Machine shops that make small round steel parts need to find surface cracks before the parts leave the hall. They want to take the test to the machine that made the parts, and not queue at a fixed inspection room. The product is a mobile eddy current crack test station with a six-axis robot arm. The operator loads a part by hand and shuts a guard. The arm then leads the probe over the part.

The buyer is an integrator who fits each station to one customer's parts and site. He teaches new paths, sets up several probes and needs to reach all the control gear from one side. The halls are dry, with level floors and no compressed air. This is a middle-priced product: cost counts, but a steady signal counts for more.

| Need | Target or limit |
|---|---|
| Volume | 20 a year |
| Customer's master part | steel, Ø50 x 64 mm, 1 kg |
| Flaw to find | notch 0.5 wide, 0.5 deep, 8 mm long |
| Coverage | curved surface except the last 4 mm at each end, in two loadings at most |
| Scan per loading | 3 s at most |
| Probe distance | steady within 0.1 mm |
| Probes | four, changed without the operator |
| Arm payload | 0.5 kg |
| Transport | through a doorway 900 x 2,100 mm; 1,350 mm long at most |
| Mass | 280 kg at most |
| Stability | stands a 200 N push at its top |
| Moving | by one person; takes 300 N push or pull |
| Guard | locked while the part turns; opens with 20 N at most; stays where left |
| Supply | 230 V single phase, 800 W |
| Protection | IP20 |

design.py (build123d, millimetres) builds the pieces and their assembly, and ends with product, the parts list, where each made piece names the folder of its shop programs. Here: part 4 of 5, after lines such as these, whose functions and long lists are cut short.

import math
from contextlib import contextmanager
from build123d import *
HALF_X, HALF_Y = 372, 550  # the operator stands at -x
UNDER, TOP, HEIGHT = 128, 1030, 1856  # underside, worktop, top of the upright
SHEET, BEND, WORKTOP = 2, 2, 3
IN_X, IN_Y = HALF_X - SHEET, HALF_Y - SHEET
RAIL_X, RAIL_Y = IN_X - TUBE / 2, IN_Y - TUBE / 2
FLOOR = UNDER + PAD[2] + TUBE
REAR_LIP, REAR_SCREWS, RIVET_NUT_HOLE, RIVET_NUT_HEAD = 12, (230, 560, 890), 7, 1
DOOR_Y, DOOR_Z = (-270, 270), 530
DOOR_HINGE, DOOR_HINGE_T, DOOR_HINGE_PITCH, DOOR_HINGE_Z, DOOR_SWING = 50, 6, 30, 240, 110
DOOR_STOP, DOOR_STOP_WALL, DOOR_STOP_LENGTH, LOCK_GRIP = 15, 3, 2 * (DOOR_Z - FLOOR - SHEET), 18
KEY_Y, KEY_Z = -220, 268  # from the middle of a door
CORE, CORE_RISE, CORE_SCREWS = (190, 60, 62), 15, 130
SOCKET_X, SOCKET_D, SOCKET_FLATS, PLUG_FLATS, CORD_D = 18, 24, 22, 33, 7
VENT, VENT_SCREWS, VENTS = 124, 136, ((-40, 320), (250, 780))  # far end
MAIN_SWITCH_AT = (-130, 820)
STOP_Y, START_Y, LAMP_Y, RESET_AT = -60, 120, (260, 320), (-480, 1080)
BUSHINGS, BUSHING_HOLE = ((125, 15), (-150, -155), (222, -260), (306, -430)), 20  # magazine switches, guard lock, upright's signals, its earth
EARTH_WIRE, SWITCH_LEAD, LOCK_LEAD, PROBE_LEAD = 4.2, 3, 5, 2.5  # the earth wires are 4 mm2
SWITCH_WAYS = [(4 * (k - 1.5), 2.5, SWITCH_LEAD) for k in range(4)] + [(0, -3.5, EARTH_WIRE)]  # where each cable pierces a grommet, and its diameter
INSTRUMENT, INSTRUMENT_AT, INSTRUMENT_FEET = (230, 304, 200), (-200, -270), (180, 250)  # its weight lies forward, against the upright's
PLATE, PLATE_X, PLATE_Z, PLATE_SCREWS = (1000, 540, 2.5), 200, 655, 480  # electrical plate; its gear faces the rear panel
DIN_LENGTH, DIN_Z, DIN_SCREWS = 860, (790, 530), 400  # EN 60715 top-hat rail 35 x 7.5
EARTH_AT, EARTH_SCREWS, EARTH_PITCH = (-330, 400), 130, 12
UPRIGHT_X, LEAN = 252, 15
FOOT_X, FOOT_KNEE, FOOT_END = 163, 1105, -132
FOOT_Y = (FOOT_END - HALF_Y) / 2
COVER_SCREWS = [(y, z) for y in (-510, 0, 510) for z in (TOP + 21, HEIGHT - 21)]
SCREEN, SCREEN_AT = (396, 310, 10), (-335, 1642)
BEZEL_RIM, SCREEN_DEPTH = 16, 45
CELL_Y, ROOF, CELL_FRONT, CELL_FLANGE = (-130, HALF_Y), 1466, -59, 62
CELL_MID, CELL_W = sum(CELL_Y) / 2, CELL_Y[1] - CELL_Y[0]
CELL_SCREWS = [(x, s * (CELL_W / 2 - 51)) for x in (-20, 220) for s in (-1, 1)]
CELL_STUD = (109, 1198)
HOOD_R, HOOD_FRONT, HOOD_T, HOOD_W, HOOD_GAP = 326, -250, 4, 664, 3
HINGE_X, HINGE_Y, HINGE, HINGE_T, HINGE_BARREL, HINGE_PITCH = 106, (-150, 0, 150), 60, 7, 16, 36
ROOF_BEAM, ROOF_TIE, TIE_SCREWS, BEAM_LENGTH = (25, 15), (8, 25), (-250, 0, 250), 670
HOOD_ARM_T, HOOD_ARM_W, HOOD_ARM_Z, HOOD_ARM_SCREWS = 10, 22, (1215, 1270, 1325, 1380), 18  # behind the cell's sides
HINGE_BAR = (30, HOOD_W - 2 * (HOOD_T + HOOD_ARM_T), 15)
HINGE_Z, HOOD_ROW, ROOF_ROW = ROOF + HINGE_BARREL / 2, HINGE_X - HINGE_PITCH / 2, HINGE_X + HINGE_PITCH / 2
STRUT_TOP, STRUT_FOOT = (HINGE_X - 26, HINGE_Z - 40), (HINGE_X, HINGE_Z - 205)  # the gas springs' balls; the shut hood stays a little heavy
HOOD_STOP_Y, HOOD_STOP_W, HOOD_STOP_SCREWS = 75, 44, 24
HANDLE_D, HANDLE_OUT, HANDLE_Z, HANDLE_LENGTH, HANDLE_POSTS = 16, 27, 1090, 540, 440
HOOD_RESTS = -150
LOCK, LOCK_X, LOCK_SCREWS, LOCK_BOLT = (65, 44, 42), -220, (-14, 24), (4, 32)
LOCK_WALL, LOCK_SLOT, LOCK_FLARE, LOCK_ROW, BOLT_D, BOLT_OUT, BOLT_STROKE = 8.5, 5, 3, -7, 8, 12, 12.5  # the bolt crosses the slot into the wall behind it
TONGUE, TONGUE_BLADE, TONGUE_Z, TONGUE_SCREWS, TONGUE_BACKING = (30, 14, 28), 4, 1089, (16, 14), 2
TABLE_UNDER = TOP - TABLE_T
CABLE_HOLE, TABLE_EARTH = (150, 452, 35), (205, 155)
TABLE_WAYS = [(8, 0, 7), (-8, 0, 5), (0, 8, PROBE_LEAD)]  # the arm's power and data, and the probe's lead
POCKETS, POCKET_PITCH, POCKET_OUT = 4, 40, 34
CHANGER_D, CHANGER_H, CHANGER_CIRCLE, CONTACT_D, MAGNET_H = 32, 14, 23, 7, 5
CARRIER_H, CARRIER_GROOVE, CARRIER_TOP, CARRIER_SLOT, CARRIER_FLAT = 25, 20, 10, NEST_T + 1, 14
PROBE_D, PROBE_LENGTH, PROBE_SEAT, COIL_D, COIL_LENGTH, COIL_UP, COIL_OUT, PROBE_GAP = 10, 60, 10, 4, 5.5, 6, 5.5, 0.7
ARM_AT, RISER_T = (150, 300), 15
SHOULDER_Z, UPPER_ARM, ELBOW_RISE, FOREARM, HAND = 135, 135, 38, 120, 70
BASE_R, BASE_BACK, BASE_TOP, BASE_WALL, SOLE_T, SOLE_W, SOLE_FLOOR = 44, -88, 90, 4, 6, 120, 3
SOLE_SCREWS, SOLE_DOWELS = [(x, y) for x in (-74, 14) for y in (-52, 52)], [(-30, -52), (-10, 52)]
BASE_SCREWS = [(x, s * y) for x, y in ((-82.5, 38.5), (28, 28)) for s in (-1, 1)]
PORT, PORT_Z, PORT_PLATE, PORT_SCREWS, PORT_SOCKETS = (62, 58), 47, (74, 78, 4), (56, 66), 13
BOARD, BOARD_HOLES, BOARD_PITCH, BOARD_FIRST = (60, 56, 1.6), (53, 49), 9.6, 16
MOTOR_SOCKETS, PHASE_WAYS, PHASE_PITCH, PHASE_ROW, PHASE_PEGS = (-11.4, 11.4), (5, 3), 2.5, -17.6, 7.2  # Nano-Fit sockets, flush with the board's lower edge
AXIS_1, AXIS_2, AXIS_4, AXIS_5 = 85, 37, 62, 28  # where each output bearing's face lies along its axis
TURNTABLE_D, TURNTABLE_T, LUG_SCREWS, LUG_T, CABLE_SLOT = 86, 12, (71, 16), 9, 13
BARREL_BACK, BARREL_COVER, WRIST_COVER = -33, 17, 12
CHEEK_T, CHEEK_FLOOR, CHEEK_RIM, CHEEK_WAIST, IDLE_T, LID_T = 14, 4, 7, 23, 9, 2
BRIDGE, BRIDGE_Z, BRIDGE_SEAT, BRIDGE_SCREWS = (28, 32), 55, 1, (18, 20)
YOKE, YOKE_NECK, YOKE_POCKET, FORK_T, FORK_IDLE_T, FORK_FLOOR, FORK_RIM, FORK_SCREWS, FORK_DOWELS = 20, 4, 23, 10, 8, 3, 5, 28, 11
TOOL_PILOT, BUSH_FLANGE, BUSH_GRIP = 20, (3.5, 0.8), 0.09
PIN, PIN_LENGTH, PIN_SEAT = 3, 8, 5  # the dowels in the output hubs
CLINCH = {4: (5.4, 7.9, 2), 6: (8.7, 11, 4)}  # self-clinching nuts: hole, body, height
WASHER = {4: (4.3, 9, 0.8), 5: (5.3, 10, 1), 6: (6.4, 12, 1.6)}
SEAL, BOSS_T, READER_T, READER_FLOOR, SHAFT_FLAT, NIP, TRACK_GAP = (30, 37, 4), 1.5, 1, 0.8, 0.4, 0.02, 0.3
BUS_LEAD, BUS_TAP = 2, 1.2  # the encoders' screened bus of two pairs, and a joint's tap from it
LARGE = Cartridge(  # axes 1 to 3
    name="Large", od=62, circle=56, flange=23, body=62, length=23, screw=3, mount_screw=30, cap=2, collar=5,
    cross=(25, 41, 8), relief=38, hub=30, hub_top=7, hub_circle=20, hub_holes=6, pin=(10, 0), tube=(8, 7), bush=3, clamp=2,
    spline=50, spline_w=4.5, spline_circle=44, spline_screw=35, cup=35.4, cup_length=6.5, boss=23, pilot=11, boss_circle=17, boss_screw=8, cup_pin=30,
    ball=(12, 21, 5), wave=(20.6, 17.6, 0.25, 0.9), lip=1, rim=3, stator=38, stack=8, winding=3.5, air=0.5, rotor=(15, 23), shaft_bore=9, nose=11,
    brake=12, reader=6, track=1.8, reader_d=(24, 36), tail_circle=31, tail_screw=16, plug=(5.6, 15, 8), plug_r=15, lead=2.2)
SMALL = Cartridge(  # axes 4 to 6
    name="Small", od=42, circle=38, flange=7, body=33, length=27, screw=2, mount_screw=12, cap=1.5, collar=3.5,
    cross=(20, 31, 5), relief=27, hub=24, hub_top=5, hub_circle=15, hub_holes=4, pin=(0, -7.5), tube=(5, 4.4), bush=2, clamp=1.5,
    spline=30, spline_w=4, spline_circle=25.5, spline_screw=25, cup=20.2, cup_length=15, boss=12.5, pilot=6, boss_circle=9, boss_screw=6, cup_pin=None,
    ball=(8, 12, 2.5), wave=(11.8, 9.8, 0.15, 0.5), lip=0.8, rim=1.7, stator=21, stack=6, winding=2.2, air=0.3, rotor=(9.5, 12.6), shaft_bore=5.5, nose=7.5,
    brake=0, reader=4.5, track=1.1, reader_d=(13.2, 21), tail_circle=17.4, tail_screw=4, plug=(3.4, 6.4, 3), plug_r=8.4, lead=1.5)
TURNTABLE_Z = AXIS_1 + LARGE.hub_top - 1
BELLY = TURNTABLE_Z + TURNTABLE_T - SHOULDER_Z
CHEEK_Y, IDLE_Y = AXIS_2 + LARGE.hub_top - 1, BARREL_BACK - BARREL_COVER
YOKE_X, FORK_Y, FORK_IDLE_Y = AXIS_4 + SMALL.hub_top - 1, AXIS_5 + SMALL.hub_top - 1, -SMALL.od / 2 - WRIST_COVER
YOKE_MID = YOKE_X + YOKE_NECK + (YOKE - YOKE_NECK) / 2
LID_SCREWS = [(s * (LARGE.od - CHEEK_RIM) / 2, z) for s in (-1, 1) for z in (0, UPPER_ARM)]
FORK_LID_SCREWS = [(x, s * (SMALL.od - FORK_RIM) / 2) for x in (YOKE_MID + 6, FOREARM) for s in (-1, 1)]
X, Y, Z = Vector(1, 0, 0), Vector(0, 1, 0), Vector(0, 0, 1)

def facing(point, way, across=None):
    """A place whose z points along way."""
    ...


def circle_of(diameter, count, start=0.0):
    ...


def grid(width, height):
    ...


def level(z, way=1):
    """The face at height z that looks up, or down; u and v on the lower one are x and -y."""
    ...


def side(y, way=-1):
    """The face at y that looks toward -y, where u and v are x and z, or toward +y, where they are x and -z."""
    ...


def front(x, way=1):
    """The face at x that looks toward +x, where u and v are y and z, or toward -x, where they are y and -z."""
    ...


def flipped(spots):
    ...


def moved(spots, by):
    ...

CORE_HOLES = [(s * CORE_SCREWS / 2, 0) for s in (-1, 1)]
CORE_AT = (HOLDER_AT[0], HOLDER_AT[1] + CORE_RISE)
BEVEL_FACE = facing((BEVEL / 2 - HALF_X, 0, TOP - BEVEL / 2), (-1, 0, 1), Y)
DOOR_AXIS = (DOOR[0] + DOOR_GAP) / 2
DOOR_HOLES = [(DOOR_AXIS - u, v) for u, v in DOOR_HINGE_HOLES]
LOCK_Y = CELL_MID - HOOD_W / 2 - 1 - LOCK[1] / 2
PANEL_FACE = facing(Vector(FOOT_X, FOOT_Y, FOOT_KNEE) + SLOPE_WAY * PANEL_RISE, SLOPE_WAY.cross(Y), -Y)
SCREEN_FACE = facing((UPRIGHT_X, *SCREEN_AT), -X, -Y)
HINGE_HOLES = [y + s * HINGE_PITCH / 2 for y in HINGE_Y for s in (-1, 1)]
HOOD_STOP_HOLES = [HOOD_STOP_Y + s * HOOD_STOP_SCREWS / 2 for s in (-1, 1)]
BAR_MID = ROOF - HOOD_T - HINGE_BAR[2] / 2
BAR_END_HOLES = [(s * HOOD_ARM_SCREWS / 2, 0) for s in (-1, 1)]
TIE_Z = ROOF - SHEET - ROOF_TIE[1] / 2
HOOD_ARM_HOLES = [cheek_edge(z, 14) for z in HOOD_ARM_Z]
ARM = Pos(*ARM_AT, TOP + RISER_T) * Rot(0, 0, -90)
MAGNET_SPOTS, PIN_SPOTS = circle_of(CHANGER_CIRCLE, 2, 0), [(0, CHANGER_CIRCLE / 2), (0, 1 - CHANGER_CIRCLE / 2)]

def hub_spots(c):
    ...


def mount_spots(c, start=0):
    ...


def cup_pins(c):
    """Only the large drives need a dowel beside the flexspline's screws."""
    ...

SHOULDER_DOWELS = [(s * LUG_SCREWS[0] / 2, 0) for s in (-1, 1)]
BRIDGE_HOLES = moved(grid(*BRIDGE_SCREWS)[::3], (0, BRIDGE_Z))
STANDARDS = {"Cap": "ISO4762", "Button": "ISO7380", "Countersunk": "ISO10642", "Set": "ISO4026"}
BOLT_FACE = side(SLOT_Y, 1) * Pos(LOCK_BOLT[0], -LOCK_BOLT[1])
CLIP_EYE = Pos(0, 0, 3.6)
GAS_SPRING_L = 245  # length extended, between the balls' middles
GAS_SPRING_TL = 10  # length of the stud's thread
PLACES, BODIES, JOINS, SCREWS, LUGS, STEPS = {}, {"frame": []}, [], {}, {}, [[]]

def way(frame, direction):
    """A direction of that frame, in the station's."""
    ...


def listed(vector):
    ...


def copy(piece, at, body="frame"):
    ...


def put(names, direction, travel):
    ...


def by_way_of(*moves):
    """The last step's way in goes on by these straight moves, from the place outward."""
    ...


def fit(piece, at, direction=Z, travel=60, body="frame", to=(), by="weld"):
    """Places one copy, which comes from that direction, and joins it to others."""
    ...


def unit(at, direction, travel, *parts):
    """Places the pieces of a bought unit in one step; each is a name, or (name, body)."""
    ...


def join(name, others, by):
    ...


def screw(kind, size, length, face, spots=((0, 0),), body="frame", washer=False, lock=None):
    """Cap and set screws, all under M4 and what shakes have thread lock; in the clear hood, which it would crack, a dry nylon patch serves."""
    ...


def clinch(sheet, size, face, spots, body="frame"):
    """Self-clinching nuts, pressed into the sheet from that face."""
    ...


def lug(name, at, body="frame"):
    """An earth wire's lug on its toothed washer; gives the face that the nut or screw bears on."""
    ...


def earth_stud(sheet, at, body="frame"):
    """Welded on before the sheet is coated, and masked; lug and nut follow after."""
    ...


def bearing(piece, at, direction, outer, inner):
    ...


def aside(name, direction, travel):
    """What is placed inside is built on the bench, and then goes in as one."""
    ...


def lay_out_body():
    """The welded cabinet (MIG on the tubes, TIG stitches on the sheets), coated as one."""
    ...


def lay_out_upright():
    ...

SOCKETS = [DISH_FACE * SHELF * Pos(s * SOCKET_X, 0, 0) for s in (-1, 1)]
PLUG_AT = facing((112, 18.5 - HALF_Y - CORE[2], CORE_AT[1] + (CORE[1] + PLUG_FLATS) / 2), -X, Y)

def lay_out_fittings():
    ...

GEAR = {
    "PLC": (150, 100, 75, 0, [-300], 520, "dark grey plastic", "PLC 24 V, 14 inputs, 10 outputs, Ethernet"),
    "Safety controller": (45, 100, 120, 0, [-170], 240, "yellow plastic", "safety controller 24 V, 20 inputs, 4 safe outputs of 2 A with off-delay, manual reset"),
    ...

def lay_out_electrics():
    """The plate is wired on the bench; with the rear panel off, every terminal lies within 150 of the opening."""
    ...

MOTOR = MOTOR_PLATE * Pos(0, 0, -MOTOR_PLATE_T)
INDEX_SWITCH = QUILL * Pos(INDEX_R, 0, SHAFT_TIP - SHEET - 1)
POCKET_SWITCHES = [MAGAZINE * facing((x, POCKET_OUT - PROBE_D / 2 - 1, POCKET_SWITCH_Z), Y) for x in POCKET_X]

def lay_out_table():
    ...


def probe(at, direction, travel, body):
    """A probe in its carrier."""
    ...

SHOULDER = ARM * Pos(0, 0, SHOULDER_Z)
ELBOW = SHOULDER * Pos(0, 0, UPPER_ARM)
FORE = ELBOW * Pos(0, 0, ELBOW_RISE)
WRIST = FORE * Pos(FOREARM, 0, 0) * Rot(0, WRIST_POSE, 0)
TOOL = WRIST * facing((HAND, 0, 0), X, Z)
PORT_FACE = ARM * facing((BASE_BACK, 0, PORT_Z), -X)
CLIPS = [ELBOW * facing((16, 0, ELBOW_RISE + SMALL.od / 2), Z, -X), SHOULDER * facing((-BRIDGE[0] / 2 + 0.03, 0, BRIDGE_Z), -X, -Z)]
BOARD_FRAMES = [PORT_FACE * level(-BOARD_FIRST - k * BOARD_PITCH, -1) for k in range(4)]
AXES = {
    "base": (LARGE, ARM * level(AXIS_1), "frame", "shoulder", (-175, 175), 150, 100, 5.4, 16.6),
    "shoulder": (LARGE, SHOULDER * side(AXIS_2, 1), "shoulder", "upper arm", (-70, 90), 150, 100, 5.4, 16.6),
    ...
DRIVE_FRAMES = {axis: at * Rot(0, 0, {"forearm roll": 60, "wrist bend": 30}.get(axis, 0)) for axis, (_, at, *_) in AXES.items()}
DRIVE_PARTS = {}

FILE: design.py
def cartridge(axis):
    """Builds one joint drive on the bench, plugs it, and screws it into its link."""
    c, hub_at, case, out = AXES[axis][:4]
    at, rotor, last = DRIVE_FRAMES[axis], axis + " rotor", axis == "flange roll"
    ahead, size = way(at, Z), c.name
    gear = "Flange" if last else size
    with aside(axis + " drive", ahead, 90):
        fit(f"{size} gear housing", at, body=case)
        fit(f"{gear} circular spline", at, -ahead, 20, case)
        with aside(axis + " motor", -ahead, 20):
            housing = fit(f"{size} motor housing", at, body=case)
            stack, _ = unit(at, -ahead, 30, (f"{size} stator stack", case), (f"{size} stator windings", case))
            with aside(axis + " rotor", -ahead, 40):
                shaft = fit(f"{size} rotor shaft", at, body=rotor)
                ahead_rings = bearing(f"{size} rotor bearing", at * Pos(0, 0, c.z_room), ahead, case, rotor)
                magnets = fit(f"{size} rotor", at, -ahead, 45, rotor, shaft, "glue")
                back_rings = bearing(f"{size} rotor bearing", at * Pos(0, 0, c.z_back - c.ball[2]), -ahead, case, rotor)
            fit(f"{size} wave washer", at * Pos(0, 0, c.z_floor), -ahead, 25, case)
            fit(f"{size} end shield", at, -ahead, 30, case)
            generator = fit(f"{gear} wave generator", at, ahead, 15, rotor, shaft, "glue")
            join(housing, [stack, ahead_rings[0]], "glue")
            join(shaft, [ahead_rings[1], back_rings[1]], "press")
        screw("Cap", c.screw, c.spline_screw, at * level(c.z_rim, -1), circle_of(c.spline_circle, 6), case)
        with aside(axis + " output", ahead, 80):
            hub = fit("Tool flange" if last else f"{size} output hub", hub_at, body=out)
            fit("Hub dowel", hub_at * Pos(*c.pin, c.hub_top - PIN_SEAT), ahead, 10, out, hub, "press")
            for spot in cup_pins(c):
                fit("Hub dowel", hub_at * Pos(*spot, c.z_cup - BOSS_T), -ahead, 10, out, hub, "press")
            unit(hub_at * Pos(0, 0, -c.cross[2]), -ahead, 20, (f"{size} output bearing outer ring", case), (f"{size} output bearing inner ring", out))
            fit(f"{size} clamp ring", hub_at * Pos(0, 0, c.z_cup), -ahead, 10, out)
            cup = fit(f"{gear} flexspline", hub_at, -ahead, 10, out)
            screw("Cap", c.screw, c.boss_screw, hub_at * level(c.z_cup - BOSS_T, -1), circle_of(c.boss_circle, 6), out)
            tube = fit(f"{size} guide tube", hub_at, -ahead, 40, out, hub, "glue")
        cap = fit(f"{size} bearing cap", at, ahead, 15, case)
        if c.brake:
            fit("Lip seal", at * Pos(0, 0, c.collar - SEAL[2]), ahead, 10, case, cap, "press")
            join(unit(at, -ahead, 25, ("Brake", case), ("Brake disc", rotor))[1], shaft, "glue")
        fit(f"{size} rotor encoder ring", at, -ahead, 10, rotor, shaft, "glue")
        fit(f"{size} joint encoder ring", hub_at, -ahead, 10, out, tube, "glue")
        with aside(axis + " reader", -ahead, 10):
            reader = fit(f"{size} encoder reader", at, body=case)
            if not last:
                fit(f"{size} cable bush", at * level(c.z_tail + READER_FLOOR + BUSH_FLANGE[1] - 0.1, -1), ahead, 10, case, reader, "press")
        screw("Cap", 2, c.tail_screw, at * level(c.z_reader - READER_T, -1), circle_of(c.tail_circle, 3), case)
        fit(f"{size} joint plug", at, -ahead, 10, case, reader, "press")
    screw("Cap", c.screw, c.mount_screw, at * level(c.cap), mount_spots(c), case)
    if not last:
        fit(f"{size} cable bush", hub_at * Pos(0, 0, c.hub_top), ahead, 10, out)
    DRIVE_PARTS[axis] = (stack, magnets, generator, cup)


def hub_screws(axis):
    c, at, _, out = AXES[axis][:4]
    screw("Cap" if c.brake else "Button", 3, 8, at * level(c.hub_top + (3 if c.brake or axis == "forearm roll" else FORK_FLOOR - 1)), hub_spots(c), out)


def cover(piece, c, at, rim, idler, body, fork):
    """A barrel's cover, and the bearing on its trunnion."""
    out = way(at, Z)
    fit(piece, at, out, 15, body)
    screw("Cap", c.screw, 8 if c.brake else 6, at * level(rim), circle_of(c.circle, 4, 45), body)
    return bearing(idler, at * Pos(0, 0, BARREL_COVER if c.brake else WRIST_COVER), out, fork, body)[0]


def lay_out_arm():
    left, ahead = way(ARM, Y), way(ARM, X)
    fit("Arm riser", ARM * Pos(0, 0, -RISER_T))
    for spot in SOLE_DOWELS:
        fit("Riser dowel", ARM * Pos(*spot, -RISER_T - 10), Z, 35, to="Process plate-1", by="press")
    with aside("arm", Z, 30):
        fit("Arm base", ARM)
        cartridge("base")
        with aside("boards", -ahead, 70):
            fit("Port plate", PORT_FACE)
            for s in (-1, 1):
                fit("Arm socket", PORT_FACE * Pos(s * PORT_SOCKETS, 0, PORT_PLATE[2]), -ahead, 20)
                fit("Arm socket nut", PORT_FACE * Pos(s * PORT_SOCKETS, 0, -3), ahead, 15)
            for k, at in enumerate(BOARD_FRAMES):
                piece, length = ("Board spacer", BOARD_PITCH - BOARD[2]) if k else ("Long board spacer", BOARD_FIRST)
                put([copy(piece, at * Pos(*spot, -length)) for spot in grid(*BOARD_HOLES)], ahead, 10)
                if k:
                    with aside(f"board {k}", ahead, 10):
                        fit("Stacking socket", at, ahead, 10, to=fit("Drive board", at), by="solder")
                else:
                    fit("Arm controller", at, ahead, 10)
            screw("Cap", 3, 50, BOARD_FRAMES[-1] * level(BOARD[2]), grid(*BOARD_HOLES))
        screw("Button", 3, 8, PORT_FACE * level(PORT_PLATE[2]), grid(*PORT_SCREWS))
        table = fit("Turntable", ARM * Pos(0, 0, TURNTABLE_Z), body="shoulder")
        hub_screws("base")
        for spot in SHOULDER_DOWELS:
            fit("Small dowel", SHOULDER * Pos(*spot, BELLY - 5), Z, 15, "shoulder", table, "press")
        fit("Shoulder", SHOULDER, Z, 30, "shoulder")
        screw("Cap", 4, 16, SHOULDER * level(BELLY + LUG_T), grid(*LUG_SCREWS), "shoulder")
        cartridge("shoulder")
        idlers = [cover("Barrel cover", LARGE, SHOULDER * side(BARREL_BACK), 3, "Arm idler", "shoulder", "upper arm")]
        fit("Upper arm", SHOULDER * Pos(0, CHEEK_Y, 0), left, 20, "upper arm")
        hub_screws("shoulder")
        with aside("elbow", -left, 20):
            fit("Elbow", ELBOW, body="elbow")
            cartridge("forearm roll")
            cartridge("elbow")
            idlers.append(cover("Barrel cover", LARGE, ELBOW * side(BARREL_BACK), 3, "Arm idler", "elbow", "upper arm"))
        hub_screws("elbow")
        fit("Upper arm bridge", SHOULDER * Pos(0, 0, BRIDGE_Z), -left, 20, "upper arm")
        screw("Cap", 4, 10, SHOULDER * side(CHEEK_Y + CHEEK_FLOOR, 1), flipped(BRIDGE_HOLES), "upper arm")
        fit("Upper arm cheek", SHOULDER * Pos(0, IDLE_Y, 0), -left, 20, "upper arm", idlers, "glue")
        screw("Cap", 4, 10, SHOULDER * side(IDLE_Y - CHEEK_FLOOR), BRIDGE_HOLES, "upper arm")
        fit("Upper arm cover", SHOULDER * Pos(0, CHEEK_Y + CHEEK_T, 0), left, 10, "upper arm")
        screw("Button", 3, 8, SHOULDER * side(CHEEK_Y + CHEEK_T + LID_T, 1), flipped(LID_SCREWS), "upper arm")
        forearm = fit("Forearm", FORE, ahead, 20, "forearm")
        hub_screws("forearm roll")
        fit("Yoke plug", FORE * front(YOKE_X + YOKE), ahead, 10, "forearm", forearm, "press")
        with aside("wrist", -left, 15):
            fit("Wrist", WRIST, body="wrist")
            cartridge("wrist bend")
            cartridge("flange roll")
            idler = cover("Wrist cover", SMALL, WRIST * side(-SMALL.od / 2), 2, "Wrist idler", "wrist", "forearm")
        hub_screws("wrist bend")
        for s in (-1, 1):
            fit("Forearm dowel", FORE * side(FORK_IDLE_Y + 5) * Pos(YOKE_MID, s * FORK_DOWELS / 2), -left, 12, "forearm", forearm, "press")
        fit("Forearm cheek", FORE * Pos(0, FORK_IDLE_Y, 0), -left, 15, "forearm", idler, "glue")
        screw("Cap", 3, 8, FORE * side(FORK_IDLE_Y - 3), [(YOKE_MID, s * FORK_SCREWS / 2) for s in (-1, 1)], "forearm")
        fit("Forearm cover", FORE * Pos(0, FORK_Y + FORK_T, 0), left, 10, "forearm")
        screw("Cap", 2, 6, FORE * side(FORK_Y + FORK_T + LID_T, 1), FORK_LID_SCREWS, "forearm")
        tip, face = way(TOOL, Z), TOOL * Pos(0, 0, CHANGER_H - 1)
        changer = fit("Changer", TOOL, tip, 10, "flange")
        screw("Cap", 3, 8, TOOL * level(3), hub_spots(SMALL), "flange")
        fit("Changer contacts", face * Pos(0, 0, -5), tip, 10, "flange", changer, "glue")
        magnets = [fit("Magnet", face * Pos(*spot, -MAGNET_H), tip, 10, "flange", changer, "glue") for spot in MAGNET_SPOTS]
        for spot in PIN_SPOTS:
            fit("Small dowel", face * Pos(*spot, -5), tip, 12, "flange", changer, "press")
        for magnet, keeper in zip(magnets, probe(face, tip, 40, "flange")[1]):
            join(magnet, keeper, "magnet")
        for at, body, holder in zip(CLIPS, ("elbow", "upper arm"), ("Elbow-1", "Upper arm bridge-1")):
            fit("Lead clip", at, way(at, Z), 20, body, holder, "glue")
        fit("Arm sole", ARM, -Z)  # last, as all cables are plugged into the boards from below
        screw("Countersunk", 4, 12, ARM * level(0, -1), BASE_SCREWS, lock="thread lock")
    screw("Cap", 6, 30, ARM * level(SOLE_T), SOLE_SCREWS)
    for s in (-1, 1):
        fit("Arm plug", PORT_FACE * Pos(s * PORT_SOCKETS, 0, PORT_PLATE[2]), -ahead, 15)


CELL = Pos(0, CELL_MID, 0)
GUARD_LOCK = Pos(LOCK_X, LOCK_Y, TOP)
CHEEK_AT = (HOOD_W - HOOD_T) / 2


STRUT = Vector(STRUT_FOOT[0] - STRUT_TOP[0], 0, STRUT_FOOT[1] - STRUT_TOP[1])
STRUTS = [CELL * facing((STRUT_TOP[0], s * HINGE_BAR[1] / 2, STRUT_TOP[1]), -s * Y, STRUT) for s in (-1, 1)]

def lay_out_cell():
    with aside("cell housing", Z, 450):
        housing = fit("Cell housing", CELL)
        fit("Roof beam", CELL * Pos(ROOF_ROW, 0, ROOF - SHEET), -Z, 20, to=housing)
        fit("Roof tie", CELL * Pos(UPRIGHT_X - ROOF_TIE[0] / 2, 0, TIE_Z), X, 20, to=housing)
        for s in (-1, 1):
            fit("Strut block", CELL * facing((STRUT_FOOT[0], s * HINGE_BAR[1] / 2, STRUT_FOOT[1]), -s * Y), -s * Y, 20, to=housing)
        screw("Button", 6, 12, facing((CELL_STUD[0], CELL_Y[0], CELL_STUD[1]), -Y))
        fit("Earth nut", lug(housing, facing((CELL_STUD[0], CELL_Y[0] + SHEET, CELL_STUD[1]), Y, -Z)), Y, 15)
        fit("Hood stop", CELL * Pos(ROOF_ROW, HOOD_STOP_Y, ROOF))
        screw("Cap", 6, 30, CELL * level(ROOF + 20), [(ROOF_ROW, y) for y in HOOD_STOP_HOLES])
    screw("Button", 6, 10, CELL * level(TOP + SHEET), CELL_SCREWS)
    for s in (-1, 1):
        fit("Hood rest", CELL * facing((HOOD_RESTS, s * CHEEK_AT, TOP), -Z), Z, 10, to="Worktop-1", by="glue")
    _, bolt = put([copy("Guard lock", GUARD_LOCK), copy("Guard lock bolt", GUARD_LOCK * BOLT_FACE, "lock bolt")], Z, 40)
    screw("Cap", 4, 12, GUARD_LOCK * level(6), [(x, LOCK_ROW) for x in LOCK_SCREWS])
    with aside("hood", -X, 400):
        shell = fit("Hood shell", CELL, body="hood")
        for piece, s in (("Near hood cheek", -1), ("Far hood cheek", 1)):
            fit(piece, CELL * Pos(0, s * CHEEK_AT, 0), s * Y, 20, "hood", shell, "glue")
        with aside("hood frame", X, 100):
            bar = CELL * Pos(HOOD_ROW, 0, BAR_MID)
            fit("Hinge bar", bar, body="hood")
            for piece, s in (("Near hood arm", -1), ("Far hood arm", 1)):
                fit(piece, CELL * Pos(0, s * (HINGE_BAR[1] + HOOD_ARM_T) / 2, 0), s * Y, 20, "hood")
                screw("Countersunk", 5, 20, bar * side(s * (HINGE_BAR[1] / 2 + HOOD_ARM_T), s), BAR_END_HOLES, "hood", lock="nylon patch")
        for s, spots in ((-1, HOOD_ARM_HOLES), (1, flipped(HOOD_ARM_HOLES))):
            screw("Button", 5, 14, CELL * side(s * HOOD_W / 2, s), spots, "hood", washer=True, lock="nylon patch")
        put([copy("Handle post", CELL * facing((HOOD_FRONT, s * HANDLE_POSTS / 2, HANDLE_Z), -X, Z), "hood") for s in (-1, 1)], -X, 20)
        fit("Hood handle", CELL * facing((HOOD_FRONT - HANDLE_OUT, 0, HANDLE_Z), Y), -X, 30, "hood")
        screw("Button", 5, 30, CELL * front(HOOD_FRONT + HOOD_T), [(s * HANDLE_POSTS / 2, HANDLE_Z) for s in (-1, 1)], "hood", washer=True, lock="nylon patch")
        tongue = Pos(LOCK_X + LOCK_BOLT[0], CELL_MID - HOOD_W / 2, TONGUE_Z)
        fit("Guard tongue", tongue, -Y, 20, "hood")
        fit("Tongue backing", tongue * side(HOOD_T, 1), Y, 20, "hood")
        screw("Button", 4, 12, tongue * side(HOOD_T + TONGUE_BACKING, 1), grid(*TONGUE_SCREWS), "hood", lock="nylon patch")
    STEPS[-1][-1]["aside"] = {bolt: listed(-Y * BOLT_STROKE)}  # drawn back by the lock's manual release
    for y in HINGE_Y:
        unit(CELL * Pos(HINGE_X, y, ROOF), Z, 30, "Hood hinge", ("Hood hinge leaf", "hood"))
    for x, body in ((HOOD_ROW, "hood"), (ROOF_ROW, "frame")):
        screw("Countersunk", 6, 20, CELL * level(ROOF + HINGE_T), [(x, y) for y in HINGE_HOLES], body, lock="nylon patch")
    for k, at in enumerate(STRUTS, 1):  # through the cell's open back; its studs are screwed in first and its sockets snapped on, with the hood open
        put([copy("Gas spring stud", at, "hood"), copy("Gas spring tube", at, f"gas tube {k}"), copy("Gas spring rod", at * Pos(STRUT.length - GAS_SPRING_L, 0, 0), f"gas rod {k}"),
             copy("Gas spring stud", at * Pos(STRUT.length, 0, 0))], way(at, Z), 15)
        by_way_of(-Z * 40, X * 400)


def door_hinge(y, z):
    return facing((-HALF_X, y + DOOR_AXIS, DOOR_Z + z), -X, Y)


def door_lock(y):
    return facing((-HALF_X, y + KEY_Y, DOOR_Z + KEY_Z), -X, -Y)


def lay_out_doors():
    for k, y in enumerate(DOOR_Y):
        door, plug, at = f"door {k + 1}", f"lock {k + 1}", door_lock(y)
        with aside(door, -X, 40):
            pan = fit("Door", Pos(-HALF_X, y, DOOR_Z), body=door)
            clinch(pan, 4, front(-IN_X), moved(DOOR_HOLES, (y, DOOR_Z)), door)
            earth_stud(pan, facing((-IN_X, y + DOOR_AXIS - 40, DOOR_Z + 160), X, -Z), door)
        for s in (-1, 1):
            hinge = door_hinge(y, s * DOOR_HINGE_Z)
            unit(hinge, -X, 20, "Door hinge", ("Door hinge leaf", door))
            for hand, body in ((1, "frame"), (-1, door)):
                screw("Countersunk", 4, 10, hinge * level(DOOR_HINGE_T), [(hand * DOOR_HINGE_PITCH / 2, t * DOOR_HINGE_PITCH / 2) for t in (-1, 1)], body)
        unit(at, -X, 30, ("Lock barrel", door), ("Lock plug", plug))
        fit("Lock nut", at * Pos(0, 0, -SHEET - 3), X, 25, door)
        by_way_of(Y * 100, X * 800)
        fit("Lock cam", at, X, 30, plug)
        by_way_of(Y * 100, X * 800)
        if not k:
            fit("Door key", at, -X, 25, plug)


def lay_out_covers():
    with aside("upright cover", X, 60):
        earth_stud(fit("Upright cover", Pos(IN_X, 0, 0)), facing((IN_X, BUSHINGS[3][1], HEIGHT - 150), -X, -Z))
    screw("Button", 4, 8, front(HALF_X), COVER_SCREWS)
    with aside("rear panel", X, 60):
        earth_stud(fit("Rear panel", Pos(IN_X + RIVET_NUT_HEAD, 0, 0)), facing((IN_X + RIVET_NUT_HEAD, -420, TOP - 150), -X, -Z))
    screw("Button", 5, 16, front(HALF_X + RIVET_NUT_HEAD), [(s * RAIL_Y, z) for z in REAR_SCREWS for s in (-1, 1)])


for stage in (lay_out_body, lay_out_fittings, lay_out_table, lay_out_arm, lay_out_cell, lay_out_upright, lay_out_doors, lay_out_electrics, lay_out_covers):
    stage()


# ---------------------------------------------------------------- cables
def routed(d, *corners, finish="black rubber"):
    """A cable in straight runs between corners, each a point or (body, point), and bent round them."""
    corners = [c if isinstance(c[0], str) else ("frame", c) for c in (tuple(c) for c in corners)]
    bodies, points = [c[0] for c in corners], [Vector(c[1]) for c in corners]
    ways = [(b - a).normalized() for a, b in zip(points, points[1:])]
    through = [[bodies[0], listed(points[0]), listed(ways[0])]]
    for body, point, before, after in zip(bodies[1:], points[1:], ways, ways[1:]):
        back = 3.05 * d * math.tan(math.radians(before.get_angle(after)) / 2)
        through += [[body, listed(point - before * back), listed(before)], [body, listed(point + after * back), listed(after)]]
    return {"d": d, "finish": finish, "through": through + [[bodies[-1], listed(points[-1]), listed(ways[-1])]]}


def draped(d, first, last, *stations, finish="black rubber"):
    """A cable that hangs in smooth loops through stations, leaving along first and arriving along last."""
    stations = [s if isinstance(s[0], str) else ("frame", s) for s in (tuple(s) for s in stations)]
    points = [Vector(s[1]) for s in stations]
    ways = [Vector(first), *[(b - a).normalized() + (c - b).normalized() for a, b, c in zip(points, points[1:], points[2:])], Vector(last)]
    return {"d": d, "finish": finish, "through": [[s[0], listed(p), listed(w.normalized())] for s, p, w in zip(stations, points, ways)]}


def spliced(*runs):
    """One cable out of several runs, joined end to end."""
    return {**runs[0], "through": [point for run in runs for point in run["through"]]}


def on(body, frame, *points):
    return [(body, (frame * Pos(point)).position) for point in points]


def joint_cable(k):
    """The motor cores of axis k + 1, or with k = 6 the encoders' bus, from the boards through the hollow shafts."""
    dx, dy = circle_of(4.2, 1, (0, 180, 0, 122, 245, 295, 66)[k])[0]  # its place in the ring that the cables form in a large tube
    row = (0, -4.7, 4.9, -2.6, -1, 0.7, 2.6)[k]  # and side by side under the shoulder
    board = BOARD_FRAMES[k % 3 + 1] * Pos(MOTOR_SOCKETS[k // 3]) if k < 6 else BOARD_FRAMES[0]
    start = (ARM.inverse() * board * Pos(0, -BOARD[1] / 2, BOARD[2] + 2)).position
    low, under, turn, duct = SOLE_FLOOR + 1.3, BELLY - 2.6, BARREL_BACK - 9 - dy, CHEEK_Y + CHEEK_T - 3.2 - 0.7 * dy
    path = on("frame", ARM, start, (start.X, start.Y, low))

    def plugged(depth):
        axis = list(AXES)[k]
        c, _, case = AXES[axis][:3]
        return on(case, DRIVE_FRAMES[axis], (-c.plug_r, 0, depth), (-c.plug_r, 0, c.z_plug))

    if k == 0:
        return path + plugged(low - AXIS_1)
    path += on("frame", ARM, (dx, dy, low)) + on("shoulder", SHOULDER, (dx, dy, under), (row, -14, under), (dx, turn, -12.7))
    if k == 1:
        return path + plugged(turn - AXIS_2)
    path += on("shoulder", SHOULDER, (dx, turn, dy)) + on("upper arm", SHOULDER, (dx, duct, dy), (dx, duct, UPPER_ARM - dy)) + on("elbow", ELBOW, (dx, turn, -dy))
    if k == 2:
        return path + plugged(turn - AXIS_2)
    lane, u, v = [(-2.8, 0, 0), (-1.1, -0.9, -0.9), (0.6, 0.9, -0.9), (2.6, 0, 1)][k - 3]  # side by side in the elbow, and its place in a small tube
    path += on("elbow", ELBOW, (lane, turn, 20.6), (lane, -27, 20.6), (lane, -19, 27.2))
    if k == 3:
        return path + on("elbow", ELBOW, (lane, -SMALL.plug_r / 2, 27.2)) + plugged(SMALL.z_plug - 6)
    duct, back = FORK_Y + FORK_T - 2.4 - 0.8 * u, -SMALL.od / 2 - 7
    path += on("elbow", ELBOW, (lane, -3.5, 27.2)) + on("elbow", FORE, (lane, u, v))
    path += on("forearm", FORE, (YOKE_MID - 0.5 - u, u, v), (YOKE_MID - 0.5 - u, duct, v), (FOREARM + u, duct, v))
    if k == 4:
        return path + on("wrist", WRIST, (-v, back + 2.5, u)) + plugged(back + 2.5 - AXIS_5)
    beside = (1.1, -0.9)[k - 5]
    return path + on("wrist", WRIST, (-v, back, u), (9.6, back, beside), (HAND - SMALL.hub_top + SMALL.z_plug + 0.8, -SMALL.plug_r - SMALL.plug[0] / 2, beside))


def bus_tap(axis):
    """Branches off the encoders' bus where that leaves a drive's tube, and turns back into the drive's plug."""
    (c, _, case), at = AXES[axis][:3], DRIVE_FRAMES[axis]
    x, y, _ = min(((at.inverse() * Pos(point)).position for _, point in joint_cable(6)), key=lambda p: math.hypot(p.X, p.Y))
    turn, beside = c.z_plug - 5.5, (c.lead + BUS_TAP) / 2 + 0.2
    return on(case, at, (x, y, c.z_tail), (x, y, turn), (-c.plug_r, beside, turn), (-c.plug_r, beside, c.z_plug))


def terminal(piece, end, slot=0, which=0):
    """A terminal on the top (1) or the bottom (-1) of a piece of control gear."""
    _, height, _, rail, places, *_ = GEAR[piece]
    return Vector(PLATE_X + 22, places[which] + 9 * slot, DIN_Z[rail] + end * height / 2)


def into(point, lane):
    """The last two corners of a cable that runs at height lane to a terminal."""
    return Vector(point.X, point.Y, lane), point


def across(point, lane):
    """The last corners of a cable that climbs to height lane ahead of the plate, and crosses its top edge to a terminal."""
    return Vector(PLATE_X - 40, point.Y, lane), *into(point, lane)


def link(d, start, end, lane, finish):
    return routed(d, *into(start, lane)[::-1], *into(end, lane), finish=finish)


def behind(at, lane, shift=0):
    """The first two corners of the cable from a panel device that slopes down to height lane."""
    start, back = (at * Pos(shift, 0, -45)).position, way(at, -Z)
    return start, start + back * ((lane - start.Z) / back.Z)


def earthing():
    """From the inlet to the earth bar, and from there a wire of its own to each piece of touchable metal."""
    slots = iter(Vector(PLATE_X + 4, EARTH_AT[0] + EARTH_PITCH * (k - 4.5), EARTH_AT[1]) for k in range(10))
    high, under, low, (x, y) = EARTH_AT[1] + 40, EARTH_AT[1] - 40, FLOOR + SHEET + 4.5, BUSHINGS[3]

    def wire(*corners):
        return routed(EARTH_WIRE, *corners, finish="green plastic")

    def to_bar(*corners):
        slot, lane = next(slots), Vector(corners[-1]).Z
        return wire(*corners, *into(slot + Z * math.copysign(6, lane - slot.Z), lane))

    def tail(name, length):
        return LUGS[name].position, (LUGS[name] * Pos(length, 0, 0)).position

    pin = (SOCKETS[0] * Pos(-7, 0, -24)).position
    yield to_bar(pin, pin + way(SOCKETS[0], -Z) * 14, (pin.X, -450, high + 10))
    yield to_bar(*into(terminal("Mains terminals", -1, 2), high + 20)[::-1])
    yield to_bar(*tail("Upright shell-1", 17), (x - 4, y, 1405), (x - 4, y, high))
    yield to_bar(*tail("Upright cover-1", 560), (x + 2, y - 4, TOP + 60), (x + 2, y - 4, high - 10))
    start, corner = tail("Cell housing-1", CELL_STUD[1] - TOP - 45)
    (x, y), = moved(SWITCH_WAYS[-1:], BUSHINGS[0])
    yield to_bar(start, corner, (x, y, corner.Z), (x, y, under))
    start, corner = tail("Process plate-1", 17)
    yield to_bar(start, corner, (corner.X - 30, corner.Y, 950), (corner.X - 30, corner.Y, under - 6))
    start, corner = tail("Front frame-1", LUGS["Front frame-1"].position.Z - low)
    yield to_bar(start, corner, (140, corner.Y, low))
    start, corner = tail("Rear panel-1", 0)
    yield to_bar(start, (start.X, start.Y, low + 5), (PLATE_X + 80, start.Y, low + 5))
    for k in (1, 2):
        start, corner = tail(f"Door-{k}", 25)
        door = wire(*[(f"door {k}", point) for point in (start, corner, corner + Vector(20, 0, -30))])
        yield spliced(door, to_bar((corner.X + 38, corner.Y, 270), (corner.X + 16, corner.Y, 235), (corner.X + 16, corner.Y, low), (150, corner.Y, low)))


def wiring():
    mains, control, data = "grey plastic", "blue plastic", "#5b3a8c plastic"
    tail = SOCKETS[0] * Pos(0, 0, 50)
    r, (left, right) = (CORE[1] + CORD_D) / 2 + 1, (CORE_AT[0] + x for x, _ in CORE_HOLES)
    rise, fall = ([(x + r * math.cos(math.radians(a)), CORE_AT[1] + r * math.sin(math.radians(a))) for a in angles] for x, angles in ((left, (180, 135, 90)), (right, (90, 45, 0))))
    crest = [(CORE_AT[0], CORE_AT[1] + r)]
    coil = [(x, -HALF_Y - 21 + 8 * turn, z - 7 * turn * (z < 760)) for turn in (0, 1) for x, z in (*rise, *crest, *fall, (158, 742), (120, 718), (74, 711), (28, 719), (-8, 745))]
    yield draped(CORD_D, way(tail, Z), way(PLUG_AT, Z), (SOCKETS[0] * Pos(0, 0, -12)).position, tail.position, (222, -568, 260), (180, -572, 243), (120, -570, 248), (53, -565, 293), (-8, -562, 386), (-36, -562, 502), (-60, -562, 613), (-48, -566, 713),
                 *coil, *[(x, -HALF_Y - 5, z) for x, z in rise + crest], (140, -554, 832), (166, -560, 838), (178, -580, 843), (164, -600, 845), (138, -597, 843), PLUG_AT.position)
    for k, (axis, (c, _, case, *_)) in enumerate(AXES.items()):
        yield routed(c.lead, *joint_cable(k))
        yield routed(1.6, *on(case, DRIVE_FRAMES[axis], (-c.tail_circle / 2, 0, c.z_reader), (-c.tail_circle / 2, 0, c.z_back + c.air)), finish="red plastic")
        if axis != "flange roll":
            yield routed(BUS_TAP, *bus_tap(axis), finish=data)
    yield routed(BUS_LEAD, *joint_cable(6), finish=data)
    for s, d in ((1, 5), (-1, 3)):
        yield routed(d, (PORT_FACE * Pos(s * PORT_SOCKETS, 0, PORT_PLATE[2] - 12)).position, (BOARD_FRAMES[0] * Pos(s * PORT_SOCKETS, 0, 0)).position)

    # 230 V
    inlet, network = [(at * Pos(0, 0, -24)).position for at in SOCKETS]
    up = way(SOCKETS[0], -Z)
    yield routed(7, inlet, inlet + up * 14, (inlet.X, -440, 375), *into(terminal("Mains terminals", -1), 375), finish=mains)
    switch = Vector(MAIN_SWITCH_AT[0], HALF_Y - 45, MAIN_SWITCH_AT[1])
    for dx, y, piece, lane in ((-4, 424, "Mains terminals", 616), (4, 432, "Breaker", 624)):
        end = terminal(piece, 1)
        yield routed(7, switch + X * dx, (switch.X + dx, y, switch.Z), (switch.X + dx, y, 965), (end.X + 24, y, 965), (end.X + 24, y, lane + 10), (end.X + 24, end.Y + 80, lane + 10), *into(end, lane + 10), finish=mains)
    yield link(7, terminal("Breaker", -1), terminal("Mains filter", -1), 450, mains)
    for slot, piece, end, lane in ((-1, "Control supply", -1, 652), (0, "Arm supply", -1, 644), (1, "Spindle drive", 1, 636)):
        yield link(7, terminal("Mains filter", 1, slot), terminal(piece, end, -2 * end), lane, mains)
    back = Vector(INSTRUMENT_AT[0] + INSTRUMENT[0] / 2, INSTRUMENT_AT[1], FLOOR + 120)
    yield routed(7, back + Y * 98, *into(terminal("Mains filter", -1, 2), back.Z), finish=mains)
    for slot, z in ((-1, -60), (1, -88)):
        start, lane = (MOTOR * Pos(52, 9 * slot, z)).position, 340 + 4 * slot
        yield routed(6, start, (160, start.Y, start.Z), (160, start.Y, lane), *into(terminal("Spindle drive", -1, slot), lane), finish="orange plastic")
    yield from earthing()

    # 24 V, the arm's two rails and the stop circuit
    yield link(4, terminal("Control supply", 1), terminal("Control terminals", 1), 875, control)
    for slot, piece, at, lane in ((-4, "Ethernet switch", 0, 722), (-3, "Standstill monitor", 1, 717), (-2, "Safety controller", -1, 712), (-1, "PLC", 0, 707), (4, "Arm terminals", -1, 722)):
        yield link(4, terminal("Control terminals", -1, slot), terminal(piece, -1, at), lane, control)
    yield link(6, terminal("Arm supply", -1), terminal("Contactor", 1, -1, 1), 700, "red plastic")
    yield link(6, terminal("Contactor", -1, 0, 1), terminal("Contactor", -1), 460, "red plastic")
    yield routed(6, terminal("Contactor", 1), terminal("Arm terminals", -1), finish="red plastic")
    for slot, end, lane in ((0, terminal("Contactor", 1, 1), 684), (1, terminal("Contactor", 1, 1, 1), 679), (2, terminal("Spindle drive", 1), 674), (-2, terminal("PLC", -1, 6), 722)):
        yield link(4, terminal("Safety controller", -1, slot), end, lane, control)
    yield link(4, terminal("Safety controller", 1, 2), terminal("Standstill monitor", 1), 860, control)
    yield link(4, terminal("Standstill monitor", -1, -1), terminal("Spindle drive", 1, -1), 669, "orange plastic")
    yield link(4, terminal("PLC", -1, 3), terminal("Spindle drive", 1, 1), 664, control)
    fan, end = Vector(VENTS[0][0], HALF_Y - 55, VENTS[0][1]), terminal("Control terminals", -1, 2)
    yield routed(4, fan, fan - Y * 50, (end.X, fan.Y - 50, fan.Z), (end.X, fan.Y - 50, 690), *into(end, 690), finish=control)
    for y, end, lane in ((STOP_Y, terminal("Safety controller", 1), 900), (START_Y, terminal("PLC", 1, 7), 890), (LAMP_Y[0], terminal("PLC", 1, 6), 884), (LAMP_Y[1], terminal("PLC", 1, 5), 878)):
        start, corner = behind(BEVEL_FACE * Pos(y, 0, 0), lane)
        yield routed(4, start, corner, (-150, y, lane), (-150, end.Y, lane), *across(end, 935), finish=mains)
    x, y = BUSHINGS[1]
    yield routed(LOCK_LEAD, (LOCK_X + LOCK[0] / 2, y, TOP + 20), (x, y, TOP + 20), (x, y, 945), *into(terminal("Safety controller", 1, 1), 945), finish=mains)
    start, end = (INDEX_SWITCH * Pos(0, 0, -46)).position, terminal("PLC", 1, 3)
    yield routed(SWITCH_LEAD, start, (start.X, start.Y, 850), (start.X, end.Y, 850), *across(end, 935), finish=mains)
    for k, (at, (x, y)) in enumerate(zip(POCKET_SWITCHES, moved(SWITCH_WAYS, BUSHINGS[0]))):
        start, end, lane = (at * Pos(0, 0, -46)).position, terminal("PLC", 1, -k), 960 + 4 * k
        yield routed(SWITCH_LEAD, start, start - Y * 20, (x, y, start.Z), (x, y, lane), (x, end.Y, lane), *into(end, lane), finish=mains)

    # Data, the screens and the arm
    yield link(5, terminal("Ethernet switch", 1, -2), terminal("PLC", 1, 8), 870, data)
    yield routed(5, network, network + up * 60, (network.X, -420, 420), *into(terminal("Ethernet switch", -1, 2), 420), finish=data)
    yield routed(5, back + Y * 50, back + Vector(70, 50, 0), *into(terminal("Ethernet switch", -1, -2), back.Z), finish=data)
    x, y = BUSHINGS[2]
    start = (SCREEN_FACE * Pos(SCREEN_AT[0] - y + 2, -SCREEN[1] / 2 + BEZEL_RIM, -30)).position
    yield routed(6, start, (start.X, start.Y, 1440), (330, start.Y, 1380), (330, start.Y, 1085), (x, y - 3.5, 1085), (x, y - 3.5, 950), (100, y - 3.5, 950), (100, y - 3.5, back.Z), (back.X, y - 3.5, back.Z))
    start = (PANEL_FACE * Pos(FOOT_Y - y - 3, -60, -SCREEN_DEPTH)).position
    yield routed(5, start, (285, y + 3, start.Z - 12), (285, y + 3, 1095), (x - 3, y + 3, 1095), (x - 3, y + 3, 905), *into(terminal("Ethernet switch", 1, -1), 905), finish=data)
    start = (PANEL_FACE * Pos(FOOT_Y - y + 4, -90, -SCREEN_DEPTH)).position
    yield routed(3, start, (275, y - 4, start.Z - 12), (275, y - 4, 1108), (x - 5, y - 3, 1108), (x - 5, y - 3, 895), *into(terminal("Control terminals", 1, -2), 895), finish=control)
    yield routed(4, (FOOT_X + 45, *RESET_AT), (240, *RESET_AT), (x + 3, y + 3, RESET_AT[1] - 10), (x + 3, y + 3, 912), *into(terminal("Safety controller", 1, -1), 912), finish=mains)
    x, y = BUSHINGS[3]
    start = (SCREEN_FACE * Pos(SCREEN_AT[0] - y - 4, -SCREEN[1] / 2 + BEZEL_RIM, -30)).position
    yield routed(3, start, start - Z * 33, (x + 2, y + 4, 1430), (x + 2, y + 4, 920), *into(terminal("Control terminals", 1, 2), 920), finish=control)
    for s, (dx, _, d), end, lane, finish in zip((1, -1), TABLE_WAYS, (terminal("Arm terminals", 1), terminal("Ethernet switch", 1, 1)), (940, 950), ("black rubber", data)):
        start, x, y = (PORT_FACE * Pos(s * PORT_SOCKETS, 0, PORT_PLATE[2] + 38)).position, CABLE_HOLE[0] + dx, CABLE_HOLE[1]
        yield routed(d, start, (start.X, y, start.Z), (x, y, TOP + 10), (x, y, lane), *into(end, lane), finish=finish)

    # Each probe's coil wires, and the probe's lead outside the arm; its loop at the wrist allows half a turn of the flange each way, and the one behind the base follows base and shoulder
    for at, body in zip(PLACES["Probe sleeve"], ["frame"] * (POCKETS - 1) + ["flange"]):
        yield routed(1, *on(body, at, (0.6, 0, PROBE_LENGTH - COIL_UP - COIL_D / 2), (0.6, 0, 5 + PROBE_SEAT - CARRIER_H)), finish="copper")
    out = TOOL * Pos(0, 0, 5.5)
    (elbow_in, elbow_out), (bridge_in, bridge_out) = (on(body, at * CLIP_EYE, (-4, 0, 0), (4, 0, 0)) for body, at in zip(("elbow", "upper arm"), CLIPS))
    rearward, (x, y) = way(ARM, -X), moved(TABLE_WAYS, CABLE_HOLE)[-1]
    yield spliced(draped(PROBE_LEAD, way(out, X), rearward, *on("flange", out, (CONTACT_D / 2, 0, 0), (CHANGER_D / 2, 0, 0), (CHANGER_D / 2 + 6, 0, 0), (48, 0, -16)), *on("wrist", WRIST, (10, 0, 62), (-48, 0, 34)), *on("forearm", FORE, (80, 0, 48)), elbow_in),
                  draped(PROBE_LEAD, rearward, -Z, elbow_out, *on("elbow", ELBOW, (-45, 0, 64), (-85, 0, 10)), *on("upper arm", ELBOW, (-52, 0, -42)), bridge_in),
                  draped(PROBE_LEAD, -Z, -Z, bridge_out, *on("upper arm", SHOULDER, (-30, 0, 36)), *on("shoulder", SHOULDER, (-62, 0, 30)),
                         *on("frame", ARM, (-110, 0, 185), (-165, 0, 190), (-205, 0, 150), (-205, 0, 90), (-175, 0, 45)), (x, y, TOP + 10)),
                  draped(PROBE_LEAD, -Z, -X, (x, y, TABLE_UNDER - 30), (x, y, 500), (x - 20, 380, 330), (x - 20, -100, 330), (x - 20, -290, 330), (x - 50, -330, 330), (back.X, -330, 330)))


# ---------------------------------------------------------------- what the pieces are
ANTHRACITE, RED, SILVER, BLACK = "#3d444b paint", "#d8121a paint", "aluminium", "black anodised"
MADE = {
    ("mild steel S235", ANTHRACITE): ["Base rail", "Long rail", "Top rail", "Front post", "Rear post", "Table bearer", "Plate strap", "Castor pad", "Door stop", "Door head", "Bar backing"],
    ("mild steel S235", RED): ["Roof beam", "Roof tie", "Strut block"],
    ("steel DC01", ANTHRACITE): ["Near end panel", "Far end panel", "Rear panel", "Floor pan", "Worktop", "Front frame", "Door", "Console", "Console end", "Upright shell", "Upright sill", "Upright near end",
                                 "Upright far end", "Foot front", "Foot side", "Upright cover"],
    ("steel DC01", RED): ["Cell housing"],
    ("steel DC01", "zinc steel"): ["Index flag"],
    ("mild steel S235", "zinc steel"): ["Motor plate"],
    ("galvanised steel DX51D", "zinc steel"): ["Electrical plate", "Belt guard"],
    ("PC", "clear"): ["Hood shell", "Near hood cheek", "Far hood cheek"],
    ("acetal (POM)", "black plastic"): ["Bumper", "Cord core", "Magazine nest", "Large cable bush", "Small cable bush"],
    ("PA12", "black plastic"): ["Connector dish"],
    ("aluminium 6061-T6", BLACK): ["Push bar", "Bar bracket", "Cord holder", "Hood handle", "Handle post", "Hood stop", "Port plate", "Upper arm cover", "Forearm cover", "Barrel cover", "Wrist cover", "Large bearing cap",
                                   "Small bearing cap", "Probe carrier", "Arm riser", "Tongue backing"],
    ("aluminium 6061-T6", SILVER): ["Hinge bar", "Near hood arm", "Far hood arm", "Process plate", "Spindle housing", "Magazine stand", "Changer", "Arm sole", "Arm base", "Turntable", "Shoulder", "Upper arm", "Upper arm cheek", "Upper arm bridge",
                                    "Elbow", "Forearm", "Forearm cheek", "Wrist", *[f"{size} {part}" for size in ("Large", "Small") for part in ("gear housing", "motor housing", "end shield")]],
    ("aluminium 7075-T6", SILVER): ["Large output hub", "Small output hub", "Tool flange", "Large clamp ring", "Small clamp ring"],
    ("stainless steel 303", "stainless steel"): ["Large rotor shaft", "Small rotor shaft", "Probe sleeve"],
    ("stainless steel 304", "stainless steel"): ["Large guide tube", "Small guide tube"],
    ("steel C45", "blackened steel"): ["Spindle shaft", "Spindle spacer"],
    ("FR4", "green plastic"): ["Drive board"],
}
PIECES = {name: {"folder": name.lower().replace(" ", "_"), "material": material, "finish": finish} for (material, finish), names in MADE.items() for name in names}
PIECES.update({name: {"bought": f"{STANDARDS[kind]} M{size}x{length}", **({"finish": "zinc steel"} if kind == "Button" else {})} for name, (kind, size, length) in SCREWS.items()})


def thread(male, size, pitch, start, end):
    return {"male": male, "d": size, "pitch": pitch, "from": listed(start), "to": listed(end)}


def buy(what, *parts):
    """Lists the pieces of one bought unit: (name, material, finish, grams, threads...)."""
    for name, material, finish, grams, *threads in parts:
        PIECES[name] = {"bought": what, "material": material, "finish": finish, "grams": grams, **({"threads": threads} if threads else {})}


def buy_bearing(name, what, grams):
    buy(what, (f"{name} outer ring", "bearing steel", "ground steel", 0.68 * grams), (f"{name} inner ring", "bearing steel", "ground steel", 0.32 * grams))


for name, what in (("Small dowel", "ISO2338 3x10"), ("Hub dowel", f"ISO2338 {PIN}x{PIN_LENGTH}"), ("Forearm dowel", "ISO2338 4x10"), ("Riser dowel", "ISO2338 5x30"), ("Magnet", "MAGNET 6x5"), ("Hood rest", "FOOT 14x3"),
                   ("Earth nut", "ISO4032 M6"), ("Switch nut", "ISO4035 M8x1"), *[(f"Washer M{size}", f"ISO7089 M{size}") for size in WASHER], *[(f"Clinch nut M{size}", f"CLINCH M{size}") for size in CLINCH]):
    PIECES[name] = {"bought": what}
for name, what, grams in (("Large rotor bearing", "BEARING 6801", 6), ("Small rotor bearing", "miniature ball bearing 8 x 12 x 2.5", 0.8), ("Arm idler", "BEARING 6802", 7), ("Wrist idler", "BEARING 6800", 5),
                          ("Spindle bearing", "angular contact ball bearing 7005, 25 x 47 x 12, sealed", 80),
                          ("Large output bearing", "crossed roller bearing 25 x 41 x 8, split outer ring, 3.83 kN", 48), ("Small output bearing", "crossed roller bearing 20 x 31 x 5, sealed, 1.29 kN", 15)):
    buy_bearing(name, what, grams)
for name, what, grams in (("Large", "flat cup component set 14, 100 to 1, 5.4 N m, cup bored 11 H7 with a dowel hole", (33, 9, 18)), ("Small", "cup component set 8, 100 to 1, 2.4 N m, cup bored 6 H7", (13, 5, 7)),
                          ("Flange", "cup component set 8, 50 to 1, 1.8 N m, cup bored 6 H7", (13, 5, 7))):
    buy(f"strain wave reducer, {what}, hollow wave generator with a flat in its bore", (f"{name} circular spline", "cast iron", "grey steel", grams[0]), (f"{name} flexspline", "alloy steel", "bright steel", grams[1]),
        (f"{name} wave generator", "bearing steel", "bright steel", grams[2]))
for name, what, grams in (("Large", "38 x 8, bore 15, 0.1 N m", (27, 26, 14)), ("Small", "21 x 6, bore 9.5, 0.03 N m", (7, 6, 2.5))):
    buy(f"frameless torque motor {what}, 24 V", (f"{name} stator stack", "laminated silicon steel", "steel", grams[0]), (f"{name} stator windings", "copper, potted", "copper", grams[1]),
        (f"{name} rotor", "steel ring with neodymium magnets", "nickel", grams[2]))
for c, grams, newtons, plug in ((LARGE, (3, 3, 4, 0.18, 0.8), 25, "2 x 6 at 2 mm, 3 A a contact, two contacts a phase"), (SMALL, (0.4, 0.5, 1.5, 0.04, 0.1), 10, "2 x 4 at 1.27 mm, 2 A a contact")):
    buy(f"dual magnetic encoder, absolute, 17 bit on the rotor (bore {c.nose}) and 19 bit on the output (bore {c.tube[0]}), RS-485, with the joint's socket",
        (f"{c.name} rotor encoder ring", "steel", "black", grams[0]), (f"{c.name} joint encoder ring", "steel", "black", grams[1]), (f"{c.name} encoder reader", "glass-epoxy board, potted", "green plastic", grams[2]))
    buy(f"wave spring washer {c.wave[0]} x {c.wave[1]} x {c.wave[2]}, {newtons} N at {c.wave[3]} high", (f"{c.name} wave washer", "spring steel", "bright steel", grams[3]))
    buy(f"keyed crimp plug {plug}", (f"{c.name} joint plug", "PBT", "white plastic", grams[4]))
buy("spring-applied brake 0.12 N m, 24 V, bore 11 with a flat, 36 x 12", ("Brake", "steel", "zinc steel", 52), ("Brake disc", "steel, lined", "dark grey", 8))
buy("shaft seal 30 x 37 x 4", ("Lip seal", "rubber NBR", "black rubber", 2))
buy("motion controller module 24 V 4 W, Ethernet, CAN and RS-485; passes a motor rail of 20 A to its stacking socket", ("Arm controller", "FR4", "green plastic", 30))
buy("stack-through socket 2 x 10, 2 mm pitch, 4 A a pin, long tails", ("Stacking socket", "LCP, gold-plated bronze", "black plastic", 1.2))
buy("spacer sleeve 3.2 x 6 x 8", ("Board spacer", "brass", "nickel", 1.3))
buy("spacer sleeve 3.2 x 6 x 16", ("Long board spacer", "brass", "nickel", 2.7))
buy("circular connector M12, panel, front mount, 60 V, 16 A; L-coded for power, D-coded for Ethernet", ("Arm socket", "brass", "nickel", 18, thread(True, 16, 1.5, (0, 0, 0), (0, 0, -12)), thread(False, 12, 1, (0, 0, 9), (0, 0, 1))))
buy("panel nut M16 x 1.5", ("Arm socket nut", "brass", "nickel", 3, thread(False, 16, 1.5, (0, 0, 0), (0, 0, 3))))
buy("circular connector plug M12, keyed, moulded on its cable", ("Arm plug", "TPU", "black plastic", 14, thread(True, 12, 1, (0, 0, 9), (0, 0, 1))))
for kind, what in (("Castor", "swivel castor"), ("Braked castor", "swivel castor with brake")):
    buy(f"{what}, 100 x 32 polyurethane, plate 100 x 85, height 128, trail 38, 150 kg", (f"{kind} plate", "steel", "zinc steel", 260), (f"{kind} fork", "steel", "zinc steel", 300), (f"{kind} wheel", "polyurethane on polyamide", "light grey plastic", 215))
buy("torque hinge 60 x 60, 2 N m, for M6", ("Hood hinge", "zinc die-cast", "black paint", 125), ("Hood hinge leaf", "zinc die-cast", "black paint", 83))
buy("gas spring 6/15, stroke 90, length 245, 100 N, ball sockets", ("Gas spring stud", "zinc steel", "zinc steel", 6, thread(True, 6, 1, (0, 0, 0), (0, 0, -GAS_SPRING_TL))),
    ("Gas spring tube", "mild steel S235", "black paint", 66), ("Gas spring rod", "steel C35", "chrome", 34))
buy("cabinet hinge 50 x 50, stops at 110 degrees", ("Door hinge", "zinc die-cast", "black paint", 55), ("Door hinge leaf", "zinc die-cast", "black paint", 42))
buy("cam lock 19 x 18, cam 35, 2 keys, keyed alike", ("Lock barrel", "zinc die-cast", "chrome", 18, thread(True, 19, 1, (0, 0, 0), (0, 0, -LOCK_GRIP))), ("Lock plug", "zinc die-cast", "chrome", 14),
    ("Lock nut", "steel", "zinc steel", 3, thread(False, 19, 1, (0, 0, 0), (0, 0, 3))), ("Lock cam", "steel", "zinc steel", 9), ("Door key", "brass", "nickel", 14))
buy("solenoid guard lock 24 V 5 W, 1000 N, spring locked, fork head, two safety contacts, manual release", ("Guard lock", "zinc die-cast", "#2c2f33 paint", 420), ("Guard lock bolt", "steel", "bright steel", 14))
buy("coded actuator tongue for the guard lock", ("Guard tongue", "stainless steel", "dark grey plastic", 55, *[thread(False, 4, 0.7, (x, 0, z), (x, -9, z)) for x, z in grid(*TONGUE_SCREWS)]))
PANEL_THREAD = thread(True, 22, 1.5, (0, 0, 0), (0, 0, -16))
buy("panel nut M22 x 1.5", ("Panel nut", "PA6", "black plastic", 3, thread(False, 22, 1.5, (0, 0, 0), (0, 0, 6))))
buy("industrial push button 22 mm, momentary, raised, 1 NO, 24 V", ("Push button", "PA6", "chrome", 35, PANEL_THREAD), ("Button cap", "PC", "black plastic", 4))
buy("emergency stop button 22 mm, 40 mm head, twist release, 2 NC", ("Stop button", "pa6", "yellow plastic", 14, thread(True, 22, 1.5, (0, 0, -13), (0, 0, -0.5))), ("Stop button head", "pa6", "red plastic", 14),
    ("Stop button nut", "pa6", "grey plastic", 4, thread(False, 22, 1.5, (0, 0, -8), (0, 0, -2))), ("Stop button contacts", "pa6", "grey plastic", 28))
